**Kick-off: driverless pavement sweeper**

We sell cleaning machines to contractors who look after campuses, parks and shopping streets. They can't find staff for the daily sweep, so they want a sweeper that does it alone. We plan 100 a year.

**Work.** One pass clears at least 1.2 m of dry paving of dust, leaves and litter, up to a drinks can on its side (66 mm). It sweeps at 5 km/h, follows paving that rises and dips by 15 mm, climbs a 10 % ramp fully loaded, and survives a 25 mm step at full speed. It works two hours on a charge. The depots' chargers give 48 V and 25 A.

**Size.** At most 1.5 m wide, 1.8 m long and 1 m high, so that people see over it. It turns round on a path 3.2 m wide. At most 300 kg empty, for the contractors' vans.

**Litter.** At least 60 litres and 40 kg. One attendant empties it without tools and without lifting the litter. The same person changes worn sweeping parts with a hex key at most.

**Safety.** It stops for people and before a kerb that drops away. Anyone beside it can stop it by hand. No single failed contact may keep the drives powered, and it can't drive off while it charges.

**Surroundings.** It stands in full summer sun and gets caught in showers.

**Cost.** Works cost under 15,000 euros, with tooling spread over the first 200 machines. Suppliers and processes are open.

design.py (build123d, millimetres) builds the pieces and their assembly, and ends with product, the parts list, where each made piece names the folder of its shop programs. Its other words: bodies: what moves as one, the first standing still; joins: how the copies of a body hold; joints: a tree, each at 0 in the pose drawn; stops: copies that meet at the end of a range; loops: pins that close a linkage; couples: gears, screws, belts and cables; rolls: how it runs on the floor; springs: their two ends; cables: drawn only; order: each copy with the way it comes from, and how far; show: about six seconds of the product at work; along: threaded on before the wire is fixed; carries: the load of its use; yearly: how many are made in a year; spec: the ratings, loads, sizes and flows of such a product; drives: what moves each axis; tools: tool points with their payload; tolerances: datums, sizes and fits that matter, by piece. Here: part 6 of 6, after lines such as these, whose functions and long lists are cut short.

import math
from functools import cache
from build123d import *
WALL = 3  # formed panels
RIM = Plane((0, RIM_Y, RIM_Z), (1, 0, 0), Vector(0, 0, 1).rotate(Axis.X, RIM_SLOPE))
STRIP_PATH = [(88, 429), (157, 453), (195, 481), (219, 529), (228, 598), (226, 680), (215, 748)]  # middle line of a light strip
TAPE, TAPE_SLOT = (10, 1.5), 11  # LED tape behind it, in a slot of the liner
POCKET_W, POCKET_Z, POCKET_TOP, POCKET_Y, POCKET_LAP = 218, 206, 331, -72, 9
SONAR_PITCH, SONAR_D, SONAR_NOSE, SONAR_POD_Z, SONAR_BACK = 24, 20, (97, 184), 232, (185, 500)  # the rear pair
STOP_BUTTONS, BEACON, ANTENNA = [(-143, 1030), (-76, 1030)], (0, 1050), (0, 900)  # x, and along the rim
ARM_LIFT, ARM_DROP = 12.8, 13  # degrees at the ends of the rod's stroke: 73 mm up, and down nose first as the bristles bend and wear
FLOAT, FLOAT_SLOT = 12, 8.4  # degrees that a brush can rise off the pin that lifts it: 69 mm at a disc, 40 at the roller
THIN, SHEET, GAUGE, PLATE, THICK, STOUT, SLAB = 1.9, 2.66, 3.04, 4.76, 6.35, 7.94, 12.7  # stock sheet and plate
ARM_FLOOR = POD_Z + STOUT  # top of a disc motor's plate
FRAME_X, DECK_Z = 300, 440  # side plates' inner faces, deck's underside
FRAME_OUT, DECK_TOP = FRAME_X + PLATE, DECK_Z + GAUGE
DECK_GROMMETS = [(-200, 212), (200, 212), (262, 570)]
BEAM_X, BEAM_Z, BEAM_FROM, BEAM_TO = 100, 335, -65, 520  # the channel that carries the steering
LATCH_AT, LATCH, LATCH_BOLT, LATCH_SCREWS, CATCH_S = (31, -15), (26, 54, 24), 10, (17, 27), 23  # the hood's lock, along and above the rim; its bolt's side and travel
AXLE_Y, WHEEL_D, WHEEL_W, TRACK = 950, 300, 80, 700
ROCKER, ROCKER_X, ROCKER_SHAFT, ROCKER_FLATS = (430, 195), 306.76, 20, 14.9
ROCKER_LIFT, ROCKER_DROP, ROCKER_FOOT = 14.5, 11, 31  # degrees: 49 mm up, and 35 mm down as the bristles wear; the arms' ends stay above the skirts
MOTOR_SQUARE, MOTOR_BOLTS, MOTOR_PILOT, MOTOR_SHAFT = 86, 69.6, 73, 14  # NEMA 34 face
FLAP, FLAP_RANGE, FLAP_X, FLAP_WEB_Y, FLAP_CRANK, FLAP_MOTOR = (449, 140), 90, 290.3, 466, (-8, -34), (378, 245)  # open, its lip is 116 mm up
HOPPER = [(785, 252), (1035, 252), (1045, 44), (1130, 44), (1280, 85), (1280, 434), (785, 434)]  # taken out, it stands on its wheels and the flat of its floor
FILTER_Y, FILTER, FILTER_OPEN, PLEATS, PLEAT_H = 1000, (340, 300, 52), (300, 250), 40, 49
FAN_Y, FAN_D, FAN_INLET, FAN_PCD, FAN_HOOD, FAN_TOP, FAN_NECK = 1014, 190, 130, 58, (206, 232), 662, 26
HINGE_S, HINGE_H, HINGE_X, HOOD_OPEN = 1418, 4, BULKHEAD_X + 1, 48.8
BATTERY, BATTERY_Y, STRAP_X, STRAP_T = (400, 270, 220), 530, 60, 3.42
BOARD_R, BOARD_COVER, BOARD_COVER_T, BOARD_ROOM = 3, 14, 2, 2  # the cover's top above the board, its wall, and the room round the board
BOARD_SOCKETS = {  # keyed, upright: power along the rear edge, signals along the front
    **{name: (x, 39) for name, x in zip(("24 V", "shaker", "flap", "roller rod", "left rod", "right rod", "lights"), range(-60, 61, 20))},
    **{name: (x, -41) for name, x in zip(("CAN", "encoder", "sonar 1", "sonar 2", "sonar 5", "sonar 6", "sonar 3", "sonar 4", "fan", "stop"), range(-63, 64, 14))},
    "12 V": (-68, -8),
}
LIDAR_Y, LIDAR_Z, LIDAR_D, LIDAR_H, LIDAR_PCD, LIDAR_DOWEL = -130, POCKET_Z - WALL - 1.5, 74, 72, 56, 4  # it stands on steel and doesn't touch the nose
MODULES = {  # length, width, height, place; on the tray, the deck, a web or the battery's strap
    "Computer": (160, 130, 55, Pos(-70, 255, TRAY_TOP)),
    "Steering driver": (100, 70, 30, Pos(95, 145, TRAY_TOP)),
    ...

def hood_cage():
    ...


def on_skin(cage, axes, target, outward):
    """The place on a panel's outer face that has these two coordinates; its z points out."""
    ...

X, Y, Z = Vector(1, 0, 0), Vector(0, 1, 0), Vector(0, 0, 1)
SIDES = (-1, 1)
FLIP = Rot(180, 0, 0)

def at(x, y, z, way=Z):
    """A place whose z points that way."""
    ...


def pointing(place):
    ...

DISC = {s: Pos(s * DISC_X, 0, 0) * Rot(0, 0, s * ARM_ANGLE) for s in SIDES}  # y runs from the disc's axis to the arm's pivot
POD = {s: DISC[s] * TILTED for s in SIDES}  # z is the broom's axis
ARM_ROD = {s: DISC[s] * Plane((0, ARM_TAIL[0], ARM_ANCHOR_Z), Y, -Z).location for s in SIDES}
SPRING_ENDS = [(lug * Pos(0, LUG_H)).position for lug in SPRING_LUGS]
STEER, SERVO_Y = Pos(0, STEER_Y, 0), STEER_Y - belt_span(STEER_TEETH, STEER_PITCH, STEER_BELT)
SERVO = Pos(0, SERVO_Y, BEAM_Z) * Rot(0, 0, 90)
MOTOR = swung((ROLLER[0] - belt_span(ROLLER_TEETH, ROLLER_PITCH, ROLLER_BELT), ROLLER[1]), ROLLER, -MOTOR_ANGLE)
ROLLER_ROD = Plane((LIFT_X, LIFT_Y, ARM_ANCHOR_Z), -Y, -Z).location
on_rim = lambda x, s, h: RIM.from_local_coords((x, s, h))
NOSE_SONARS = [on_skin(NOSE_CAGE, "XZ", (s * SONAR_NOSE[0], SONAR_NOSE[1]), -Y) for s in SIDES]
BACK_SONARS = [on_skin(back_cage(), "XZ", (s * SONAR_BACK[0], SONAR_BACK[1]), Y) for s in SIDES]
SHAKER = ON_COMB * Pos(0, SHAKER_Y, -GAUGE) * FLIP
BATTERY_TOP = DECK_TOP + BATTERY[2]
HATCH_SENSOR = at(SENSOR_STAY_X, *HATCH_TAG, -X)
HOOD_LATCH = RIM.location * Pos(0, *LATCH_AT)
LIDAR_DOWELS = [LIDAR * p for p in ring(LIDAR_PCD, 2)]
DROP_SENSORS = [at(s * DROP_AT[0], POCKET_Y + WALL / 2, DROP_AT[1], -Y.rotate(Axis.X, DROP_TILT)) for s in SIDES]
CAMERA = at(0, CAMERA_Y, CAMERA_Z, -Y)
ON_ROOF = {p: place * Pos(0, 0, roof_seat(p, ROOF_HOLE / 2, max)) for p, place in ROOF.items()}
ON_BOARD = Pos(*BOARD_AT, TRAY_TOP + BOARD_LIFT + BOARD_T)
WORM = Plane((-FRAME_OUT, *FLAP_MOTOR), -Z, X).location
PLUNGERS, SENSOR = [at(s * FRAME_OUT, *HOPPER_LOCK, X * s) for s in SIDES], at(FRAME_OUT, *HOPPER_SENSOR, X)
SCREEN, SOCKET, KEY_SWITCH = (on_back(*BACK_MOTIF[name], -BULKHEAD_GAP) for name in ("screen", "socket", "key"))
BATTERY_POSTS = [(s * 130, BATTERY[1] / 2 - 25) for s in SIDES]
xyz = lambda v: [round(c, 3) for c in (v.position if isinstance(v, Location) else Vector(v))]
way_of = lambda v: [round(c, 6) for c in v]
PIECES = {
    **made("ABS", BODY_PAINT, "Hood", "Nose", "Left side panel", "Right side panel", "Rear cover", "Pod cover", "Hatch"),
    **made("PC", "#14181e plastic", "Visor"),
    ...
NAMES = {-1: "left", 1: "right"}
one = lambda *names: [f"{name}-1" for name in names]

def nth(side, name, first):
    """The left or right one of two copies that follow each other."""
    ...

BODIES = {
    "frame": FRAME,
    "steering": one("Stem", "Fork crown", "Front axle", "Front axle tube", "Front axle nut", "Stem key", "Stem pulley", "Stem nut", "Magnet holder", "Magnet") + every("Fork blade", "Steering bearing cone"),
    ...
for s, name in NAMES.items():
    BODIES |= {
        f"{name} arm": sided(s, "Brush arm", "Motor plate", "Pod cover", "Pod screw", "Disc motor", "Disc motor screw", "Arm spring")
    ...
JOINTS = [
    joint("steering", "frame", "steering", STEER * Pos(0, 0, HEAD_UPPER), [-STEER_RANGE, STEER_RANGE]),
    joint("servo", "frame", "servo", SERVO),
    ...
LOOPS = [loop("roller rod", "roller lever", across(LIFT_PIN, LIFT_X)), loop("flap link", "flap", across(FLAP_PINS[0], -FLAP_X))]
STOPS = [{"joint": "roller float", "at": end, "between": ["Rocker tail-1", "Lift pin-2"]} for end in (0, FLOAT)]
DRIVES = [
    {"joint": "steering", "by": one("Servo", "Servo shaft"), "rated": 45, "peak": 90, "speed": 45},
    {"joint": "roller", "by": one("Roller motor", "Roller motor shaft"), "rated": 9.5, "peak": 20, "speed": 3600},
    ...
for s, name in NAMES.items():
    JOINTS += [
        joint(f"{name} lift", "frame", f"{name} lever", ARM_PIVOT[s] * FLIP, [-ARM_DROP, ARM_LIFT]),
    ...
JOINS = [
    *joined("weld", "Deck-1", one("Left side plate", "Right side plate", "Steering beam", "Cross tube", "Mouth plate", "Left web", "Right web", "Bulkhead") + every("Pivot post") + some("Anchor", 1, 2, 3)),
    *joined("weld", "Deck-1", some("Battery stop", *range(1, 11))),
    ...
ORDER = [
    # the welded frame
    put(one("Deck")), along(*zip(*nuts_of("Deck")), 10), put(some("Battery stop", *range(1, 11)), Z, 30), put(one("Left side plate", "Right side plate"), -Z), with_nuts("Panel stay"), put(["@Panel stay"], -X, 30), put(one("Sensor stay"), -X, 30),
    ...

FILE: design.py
# ---------------------------------------------------------------- the product: harness
def lead(d, colour, *stations):
    """A cable with rounded corners. A station is a point, a socket (a place whose z points out; a plane if it is on the board,
    under the cover), or the name of the body that carries what follows."""
    body, corners = "frame", []
    for k, station in enumerate(stations):
        if isinstance(station, str):
            body = station
        elif isinstance(station, (Location, Plane)):
            station = station.location * Pos(0, 0, BOARD_COVER) if isinstance(station, Plane) else station
            ends = [station.position, station.position + pointing(station) * (4 * d + 8)]
            corners += [(body, p) for p in (ends[::-1] if corners else ends)]
        else:
            corners.append((body, Vector(station)))
    legs = [b - a for (_, a), (_, b) in zip(corners, corners[1:])]
    wish = [0] + [4.5 * d * math.tan(math.radians(a.get_angle(b)) / 2) + 1 for a, b in zip(legs, legs[1:])] + [0]
    room = [min(1, 0.96 * leg.length / (a + b)) for leg, a, b in zip(legs, wish, wish[1:])]
    through = [[corners[0][0], xyz(corners[0][1]), way_of(legs[0].normalized())]]
    for k, (body, corner) in enumerate(corners[1:-1]):
        cut = wish[k + 1] * min(room[k:k + 2])
        through += [[body, xyz(corner + leg.normalized() * cut * side), way_of(leg.normalized())] for side, leg in zip(SIDES, legs[k:k + 2])]
    through += [[corners[-1][0], xyz(corners[-1][1]), way_of(legs[-1].normalized())]]
    sunk = lambda end, way: [["frame", xyz(end.origin), way_of(way)]] if isinstance(end, Plane) else []
    return {"d": d, "finish": f"{colour} rubber", "through": sunk(stations[0], Z) + through + sunk(stations[-1], -Z)}


def plug(name, along):
    _, width, height, place = MODULES[name]
    return place * Pos(along, width / 2 - 11, height - 4)


def terminal(name, x, y, below=0):
    return MODULES[name][3] * Pos(x, y, MODULES[name][2] - below)


def lane(side, k, *ys):
    """The k-th of the cables that lie between battery and web."""
    return [(side * (BATTERY[0] / 2 + 6 + 10 * (k % 2)), y, DECK_TOP + 20 + 8 * (k // 2)) for y in ys]


def down_grommet(k, dx, dy, top=45):
    x, y = DECK_GROMMETS[k]
    return [(x + dx, y + dy, DECK_TOP + top), (x + dx, y + dy, DECK_Z - 35)]


def over_hinge(k):
    """The k-th of the hood's leads. It hangs untied along the hinge, so the hood twists it and doesn't pull it."""
    x, ahead = 120 - 10 * k, 7 * k
    return [(x, 1172, 520), (x, 1185 - ahead, 710), "hood", on_rim(20 - x, 1365 - ahead, -10), on_rim(20 - x, 1290, 22)]


def along_rocker():
    """The roller motor's lead runs down the chamber's roof, hangs untied along the rocker's shaft, and enters the motor from below."""
    down, up, (y, z) = 60, ROCKER_X - 100, (ROCKER[0] + 10, ROCKER[1] + 30)
    return [(down, DECK_GROMMETS[2][1], 355), (down, y, z), "rocker", (up, y, z), (up, y, MOTOR[1] - MOTOR_SQUARE / 2 + 1)]


board = lambda name, beside=0: Plane(ON_BOARD * Pos(*BOARD_SOCKETS[name]) * Pos(beside, 0))
battery_post = lambda k: Pos(0, BATTERY_Y, BATTERY_TOP + 14) * Pos(*BATTERY_POSTS[k])
behind = lambda place, depth: place * Pos(0, 0, -depth) * FLIP
on_arm = lambda s, *points: [(DISC[s] * Pos(x * s, y, z)).position for x, y, z in points]
in_drum = lambda s, *points: [(POD[s] * Pos(x * s, y, z)).position for x, y, z in points]
tape_end = lambda s: behind(RIM.location * on_skin(hood_cage(), "XY", (s * STRIP_PATH[-1][0], STRIP_PATH[-1][1]), Z), WALL + TAPE[1])
to_axle = lambda dy, dz: [(-355, 790 + dy, 310), (-355, 800 + dy, 222 + dz), (-270, 800 + dy, 222 + dz)]

# Supply rails
#   48 V, 80 A: battery > fuse beside its post > isolator > two contactors in series > bus on the traction driver's terminals; the return runs back to the battery.
#       The second contactor closes when the precharge unit across it has filled the drivers' capacitors (22 ohm, 2.5 A).
#       Traction driver (70 A peak) > transaxle motor, and its brake and encoder; roller driver (16 A, 32 peak) > roller motor and Hall sensors;
#       steering driver (15 A) > servo and its encoder.
#       Each branch is a two-core lead that starts in an in-line fuse (roller 35 A, steering 20 A, 24 V 20 A, 12 V 5 A); the holders aren't drawn
#   Charging, 25 A: socket > charge relay with its 30 A fuse > main fuse > battery. The relay closes on the charger's pilot, so the socket is dead without it.
#       Its auxiliary contacts then open the stop circuit: nothing moves while the charger's plug is in.
#   24 V, 25 A: converter behind the contactors > brush driver (2 x 10 A) > disc motors; fan (6 A); controller board (6 A), whose four
#       H-bridges drive the three push rods and the flap motor, and whose switches drive shaker, light strips and beacon.
#   12 V, 8 A: converter before the contactors > computer (which feeds lidar, camera, inertial unit, antenna and screen), safety relay (which feeds
#       the sensor hub, both drop sensors and the hood's lock), and the board's logic. 5 V, 0.5 A: from the board > six sonars and the steering encoder.
#   Stop, two channels into the safety relay: both buttons; the hopper's and the hatch's switches; the key switch; the charge relay; and by the sensor hub the lidar's protective field,
#       both drop sensors, the hood lock's contacts, and the computer's watchdog pulse. The relay drives both contactors' coils and reads their mirror
#       contacts. When they open, all drives lose power and the axle's brake closes. After a button, hopper, hatch or hood, only the key's reset closes them again.
#   The frame carries no current. Leads are tied to deck, webs and hood every 150 mm, with a loop at each joint; the ties aren't drawn
#   CAN: computer > board > steering driver > brush driver > traction driver > roller driver.
CABLES = [
    # 48 V
    lead(8, "red", battery_post(1), plug("Fuse holder", 30)),
    lead(8, "red", plug("Fuse holder", -30), (-20, 700, 735), (100, 740, 600), terminal("Isolator", 26, 0, 12)),
    lead(8, "red", terminal("Isolator", -26, 0, 12), (100, 742, 551), terminal("Contactor-2", 0, -14)),
    lead(8, "red", terminal("Contactor-2", 0, 14), (62, 758, 615), (-24, 758, 615), terminal("Contactor-1", 0, -14)),
    lead(8, "red", terminal("Contactor-1", 0, 14), plug("Traction driver", 48)),
    lead(4, "red", plug("Precharge unit", -14), (30, 800, 540), terminal("Contactor-1", 4, -14)),
    lead(4, "red", plug("Precharge unit", 0), (30, 815, 550), terminal("Contactor-1", 4, 14)),
    lead(8, "black", battery_post(0), (-120, 700, 717), (-76, 780, 600), plug("Traction driver", 34)),
    lead(8, "orange", plug("Traction driver", 20), (-80, 822, 575), (110, 815, 575), plug("Roller driver", 30)),
    lead(7, "orange", plug("Traction driver", 6), (-104, 810, 572), plug("Converter 24 V", 40)),
    lead(6, "orange", plug("Traction driver", -6), (-190, 745, 500), *lane(-1, 0, 700, 385), (-165, 350, 500), (-165, 200, 535), (40, 185, 535), plug("Steering driver", -28)),
    lead(5, "orange", terminal("Isolator", -26, 3, 12), (150, 690, 511), *lane(1, 0, 675, 385), (170, 360, 520), (10, 340, 520), (10, 215, 510), plug("Converter 12 V", 11)),
    lead(3, "black", battery_post(0) * Pos(-6, 0), (-136, 385, 690), (-20, 350, 580), (17, 215, 540), plug("Converter 12 V", 16.5)),
    lead(8, "orange", behind(SOCKET, 26), (150, 1150, 545), (207, 1120, 545), (207, 870, 600), (170, 720, 640), (90, 690, 735), plug("Charge relay", 28)),
    lead(5, "red", plug("Charge relay", 0), plug("Fuse holder", -18)),
    lead(5, "black", plug("Charge relay", -28), battery_post(0) * Pos(0, -6)),
    lead(10, "orange", plug("Traction driver", -48), (-185, 690, 532), (-190, 672, 480), (-325, 672, 475), (-330, 720, 400), *to_axle(-2, -1.5)[:2], (-235, 798, 220.5), (-190, AXLE_Y - 118, 210)),
    lead(5, "grey", plug("Traction driver", -34), (-170, 700, 512), (-185, 685, 468), (-240, 655, 464), (-318, 655, 464), (-318, 735, 380), *to_axle(4.5, 3), at(-235, AXLE_Y - 110, 195)),
    lead(9, "orange", plug("Roller driver", -45), (150, 672, 524), (262, 668, 505), *down_grommet(2, 0, 0, 55), *along_rocker()),
    lead(8, "orange", plug("Steering driver", 28), (135, 110, 520), (120, 15, 460), (135, 5, 300), (135, -5, 175), SERVO * at(0, -42, -160, -Y)),
    # 24 V
    lead(7, "black", plug("Converter 24 V", -45), (-160, 685, 545), *lane(-1, 6, 676, 385), (-175, 340, 515), (-175, 215, 523), plug("Brush driver", -28)),
    lead(6, "black", plug("Converter 24 V", -30), (-150, 690, 585), *lane(-1, 8, 678, 385), (-170, 372, 505), (30, 372, 505), board("24 V")),
    lead(6, "black", plug("Converter 24 V", 20), (-130, 800, 600), (-60, 880, 605), (-10, 890, 696), Pos(0, FAN_Y, FAN_TOP - THIN + 0.01)),
    lead(4, "black", board("shaker"), (50, 362, 497), (-175, 362, 490), *lane(-1, 1, 385, 900), (-208, 950, 598), (-143, 960, 598), (-143, 960, 550), (-95, 1010, 554), (-20, 1010, 554), (-20, 1000, 515),
         SHAKER * at(-20, -20, 26, -Y)),
    lead(4, "black", board("flap"), (70, 354, 497), (-175, 354, 482), *lane(-1, 3, 385, 585), (-318, 585, 468), (-325, 540, 420), (-321, 420, 385), WORM * at(-92, 0, -16.5, -X)),
    lead(4, "black", board("roller rod"), (90, 346, 505), (-170, 340, 522), *down_grommet(0, 5, -3, 56), (-192, 285, 390), "roller rod case", ROLLER_ROD * at(22, 0, 29, X)),
    lead(5, "black", board("lights"), (165, 345, 501), *lane(1, 1, 385, 1150), (190, 1170, 480), *over_hinge(0), on_rim(60, 1130, 70), behind(ON_ROOF[BEACON], 18)),
    *[lead(3, "black", "hood", behind(ON_ROOF[BEACON], 18) * Pos(s * 5, 0), on_rim(s * 150, 800, 140), tape_end(s)) for s in SIDES],
    # 12 V and the stop circuit
    lead(5, "black", plug("Converter 12 V", -14), (-14, 215, 545), (-14, 290, 545), plug("Computer", 56)),
    lead(4, "black", plug("Converter 12 V", 5), (14, 215, 500), board("12 V")),
    lead(4, "black", plug("Converter 12 V", -4), (6, 185, 527), (6, 350, 527), (175, 372, 527), *lane(1, 2, 392, 680), (190, 700, 505), plug("Safety relay", -28)),
    lead(4, "yellow", plug("Safety relay", 28), (206, 830, 490), *lane(1, 4, 860, 1145), (180, 1176, 495), *over_hinge(1), on_rim(-40, 1130, 50), behind(ON_ROOF[STOP_BUTTONS[1]], 42)),
    lead(4, "yellow", "hood", behind(ON_ROOF[STOP_BUTTONS[1]], 42) * Pos(-5, 0), behind(ON_ROOF[STOP_BUTTONS[0]], 42)),
    lead(4, "yellow", plug("Safety relay", -14), (140, 695, 515), (60, 690, 480), MODULES["Contactor-2"][3] * at(-26, 0, 30, -X)),
    lead(4, "yellow", plug("Safety relay", -21), (140, 688, 522), (5, 686, 490), MODULES["Contactor-1"][3] * at(-26, 0, 30, -X)),
    lead(4, "yellow", plug("Charge relay", 14), (66, 690, 722), (150, 748, 600), plug("Safety relay", -7)),
    lead(3, "yellow", plug("Safety relay", 21), (140, 815, 505), plug("Precharge unit", 14)),
    lead(4, "yellow", plug("Safety relay", 35), (180, 850, 513), *lane(1, 10, 875, 1150), (150, 1176, 490), (90, 1180, 490), behind(KEY_SWITCH, 42)),
    lead(5, "yellow", plug("Safety relay", -35), (188, 690, 498), *lane(1, 4, 676, 380), (205, 250, 505), (195, 110, 495), plug("Sensor hub", 17)),
    lead(3, "yellow", plug("Computer", -40), (-80, 195, 540), (130, 85, 500), plug("Sensor hub", 9)),
    lead(4, "yellow", plug("Sensor hub", 1), (160, 15, 450), (145, -15, 330), (142, LIDAR_Y + 30, 256), (130, LIDAR_Y + 4, POCKET_Z + 45), (85, LIDAR_Y + 4, POCKET_Z + 45), (60, LIDAR_Y + 10, LIDAR_Z + 14),
         (LIDAR_D / 2 - 1.5, LIDAR_Y + 10, LIDAR_Z + 14)),
    lead(4, "yellow", plug("Sensor hub", -8), (145, 20, 455), (120, 42, 330), (75, 30, 315), behind(DROP_SENSORS[1], 34)),
    lead(4, "yellow", behind(DROP_SENSORS[1], 34) * Pos(5, 0), (65, 48, 308), (-65, 48, 308), behind(DROP_SENSORS[0], 34)),
    lead(4, "yellow", plug("Sensor hub", -17), (130, 10, 460), (70, -70, 400), HOOD_LATCH * at(LATCH[0] / 2, 44, 14, X)),
    lead(2, "red", HOOD_LATCH * at(-LATCH[0] / 2, 44, 14, -X), (-130, -85, 360), (-130, -60, 160), (-BEAM_X - PLATE - 1, -70, 160)),  # the lock's release cord
    lead(4, "yellow", plug("Safety relay", 14), (178, 806, 510), (209, 838, 512), (211, 898, 512), (262, 905, 497), (320, 890, 465), (365, 860, 365), SENSOR * Pos(0, 0, 40)),
    lead(4, "yellow", plug("Safety relay", 7), (158, 765, 640), (-205, 700, 645), (-211, 640, 525), (-316, 612, 482), (-330, 575, 405), (-350, 400, 325), (-350, 394, 200), (-318, 395, 140), behind(HATCH_SENSOR, 40)),
    lead(3, "yellow", plug("Safety relay", 0), (195, 705, 495), *lane(1, 3, 680, 380), (195, 300, 495), board("stop")),
    # CAN
    lead(4, "violet", plug("Computer", 44), (20, 280, 530), (28, 225, 510), board("CAN")),
    lead(4, "violet", board("CAN", 2.5), plug("Steering driver", -14)),
    lead(4, "violet", plug("Steering driver", 0), (40, 140, 511), (-40, 140, 511), plug("Brush driver", 28)),
    lead(4, "violet", plug("Brush driver", 14), (-160, 183, 511), (-190, 260, 495), *lane(-1, 4, 380, 700), (-195, 770, 495), plug("Traction driver", -20)),
    lead(4, "violet", plug("Traction driver", -13), (-110, 830, 530), (140, 830, 530), plug("Roller driver", 45)),
    # sensors and screen
    lead(6, "blue", plug("Computer", 30), (-40, 200, 555), (60, 90, 520), (122, 20, 455), (150, -10, 330), (150, LIDAR_Y + 30, 250), (130, LIDAR_Y - 2, POCKET_Z + 37), (85, LIDAR_Y - 2, POCKET_Z + 37), (65, LIDAR_Y, LIDAR_Z + 14),
         (LIDAR_D / 2, LIDAR_Y, LIDAR_Z + 14)),
    lead(4, "blue", plug("Computer", 16), (-54, 380, 590), (-54, 385, 690), CAMERA * at(-20, 0, 12, -X)),
    lead(3, "blue", plug("Computer", 4), (-60, 190, 528), (-35, 125, 500), plug("Inertial unit", 0)),
    lead(5, "blue", plug("Computer", -12), (-60, 380, 545), (180, 380, 540), *lane(1, 6, 385, 1160), (175, 1170, 505), (-32, 1180, 515), behind(SCREEN, 0)),
    lead(5, "blue", plug("Computer", -26), (-80, 386, 555), (170, 380, 556), *lane(1, 8, 384, 1166), (170, 1178, 510), *over_hinge(2), on_rim(60, 1000, 90), behind(ON_ROOF[ANTENNA], 18)),
    lead(3, "grey", board("encoder"), (38, 170, 497), (38, 78, 484), (14, 76, 462), (14, 76, 426), STEER * at(0, -18, 426, -Y)),
    lead(3, "grey", board("fan"), (190, 290, 503), *lane(1, 5, 375, 870), (208, 880, 590), (60, 885, 610), (15, 895, 688), Pos(5, FAN_Y, FAN_TOP - THIN + 0.01)),
    lead(3, "grey", board("sonar 3"), (185, 300, 510), *lane(1, 7, 370, 1150), (195, 1184, 470), (-185, 1184, 470), behind(BACK_SONARS[0], 20)),
    lead(3, "grey", board("sonar 4"), (200, 370, 516), *lane(1, 9, 392, 1160), behind(BACK_SONARS[1], 20)),
]
for s, name in NAMES.items():
    k = int(s > 0)
    CABLES += [
        lead(6, "black", plug("Brush driver", 7 * s - 7), (s * 150, 150, 528), *down_grommet(k, 0, -4, 62), *on_arm(s, (-20, 285, 340), (19, 285, 295)), f"{name} arm",
             *on_arm(s, (19, 270, 215), (19, 130, 215), (6, 96, 253)), POD[s] * at(0, 50, ARM_FLOOR + 70, Y)),
        lead(4, "black", board(f"{name} rod"), *([(-20, 336, 535), (-170, 330, 530)] if s < 0 else []), *down_grommet(k, -4 * s, 4, 50), *on_arm(s, (-60, 370, 371)), f"{name} rod case", ARM_ROD[s] * at(-38, -22 * s, 29, Y * -s)),
        lead(3, "grey", board(f"sonar {5 + k}"), *([(30, 183, 498), (-160, 183, 498)] if s < 0 else []), *down_grommet(k, 4 * s, 3, 40), *on_arm(s, (-28, 290, 340), (-19, 280, 280)), f"{name} arm",
             *on_arm(s, (-19, 270, 230)), *in_drum(s, (-19, 65, 230), (-44, 40, 232), (-60, 0, 232), (-44, -34, 232), (-34, -56, SONAR_POD_Z), (-SONAR_PITCH, -66, SONAR_POD_Z))),
        lead(3, "grey", board(f"sonar {1 + k}"), (s * 115, 95, 505), (s * 115, 20, 450), (s * 125, -20, 300), (s * 125, -50, 185), behind(NOSE_SONARS[k], 20)),
    ]

brushes = ("left", "right", "roller")
sweeping = {"left disc": 720, "right disc": 720, "roller": 1440, "fan": 2160}
product = {
    "name": "Driverless pavement sweeper",
    "yearly": 100,
    "pieces": PIECES,
    "bodies": BODIES,
    "joins": JOINS,
    "joints": JOINTS,
    "loops": LOOPS,
    "couples": [{"follows": "servo", "drive": "steering", "between": one("Servo pulley", "Stem pulley"), "belt": "Steering belt-1"},
                {"follows": "roller motor", "drive": "roller", "between": one("Motor pulley", "Roller pulley"), "belt": "Roller belt-1"}],
    "springs": [{"copy": nth(s, "Arm spring", 1), "from": [f"{name} arm", xyz(DISC[s] * Pos(SPRING_ENDS[0]))], "to": ["frame", xyz(DISC[s] * Pos(SPRING_ENDS[1]))]} for s, name in NAMES.items()],
    "stops": STOPS + [{"joint": "hood", "at": 0, "between": one("Hood strike", "Hood magnet")}, {"joint": "hood", "at": HOOD_OPEN, "between": one("Gas spring rod", "Gas spring tube")}],
    "drives": DRIVES,
    "tools": [{"on": "Hopper-1", "at": [0, FILTER_Y, HOPPER[0][1]], "payload_kg": 40}],
    "rolls": {"along": [0, -1, 0], "wheels": [["front wheel", "Front tyre-1"], ["left wheel", "Rear tyre-1"], ["right wheel", "Rear tyre-2"]]},
    "carries": [{"on": ["Hopper-1"], "newtons": 400}],
    "cables": CABLES,
    "tolerances": {"Lidar bracket": {"features": [{"at": xyz(pin * Pos(0, 0, -GAUGE / 2)), "size": "H7", "position": 0.05} for pin in LIDAR_DOWELS]}},  # reamed through one jig
    "order": [step for steps in ORDER for step in steps],
    "show": [
        {"move": {"left lift": ARM_LIFT, "right lift": ARM_LIFT, "roller lift": ROCKER_LIFT}, "seconds": 0.8},
        {"move": {"steering": 45}, "seconds": 0.6},
        {"move": {"steering": 0, **{f"{brush} lift": 0 for brush in brushes}}, "seconds": 0.8},
        {"move": {f"{brush} {move}": way * FLOAT / 2 for brush in brushes for move, way in (("lift", -1), ("float", 1))}, "seconds": 0.4},
        {"move": {"roll": 500, "flap": FLAP_RANGE, **sweeping}, "seconds": 2, "steady": True},
        {"move": {"roll": 1000, "flap": 0, **{name: 2 * turn for name, turn in sweeping.items()}}, "seconds": 2, "steady": True},
    ],
    "spec": {"grams": 250000, "volts": 48},
}
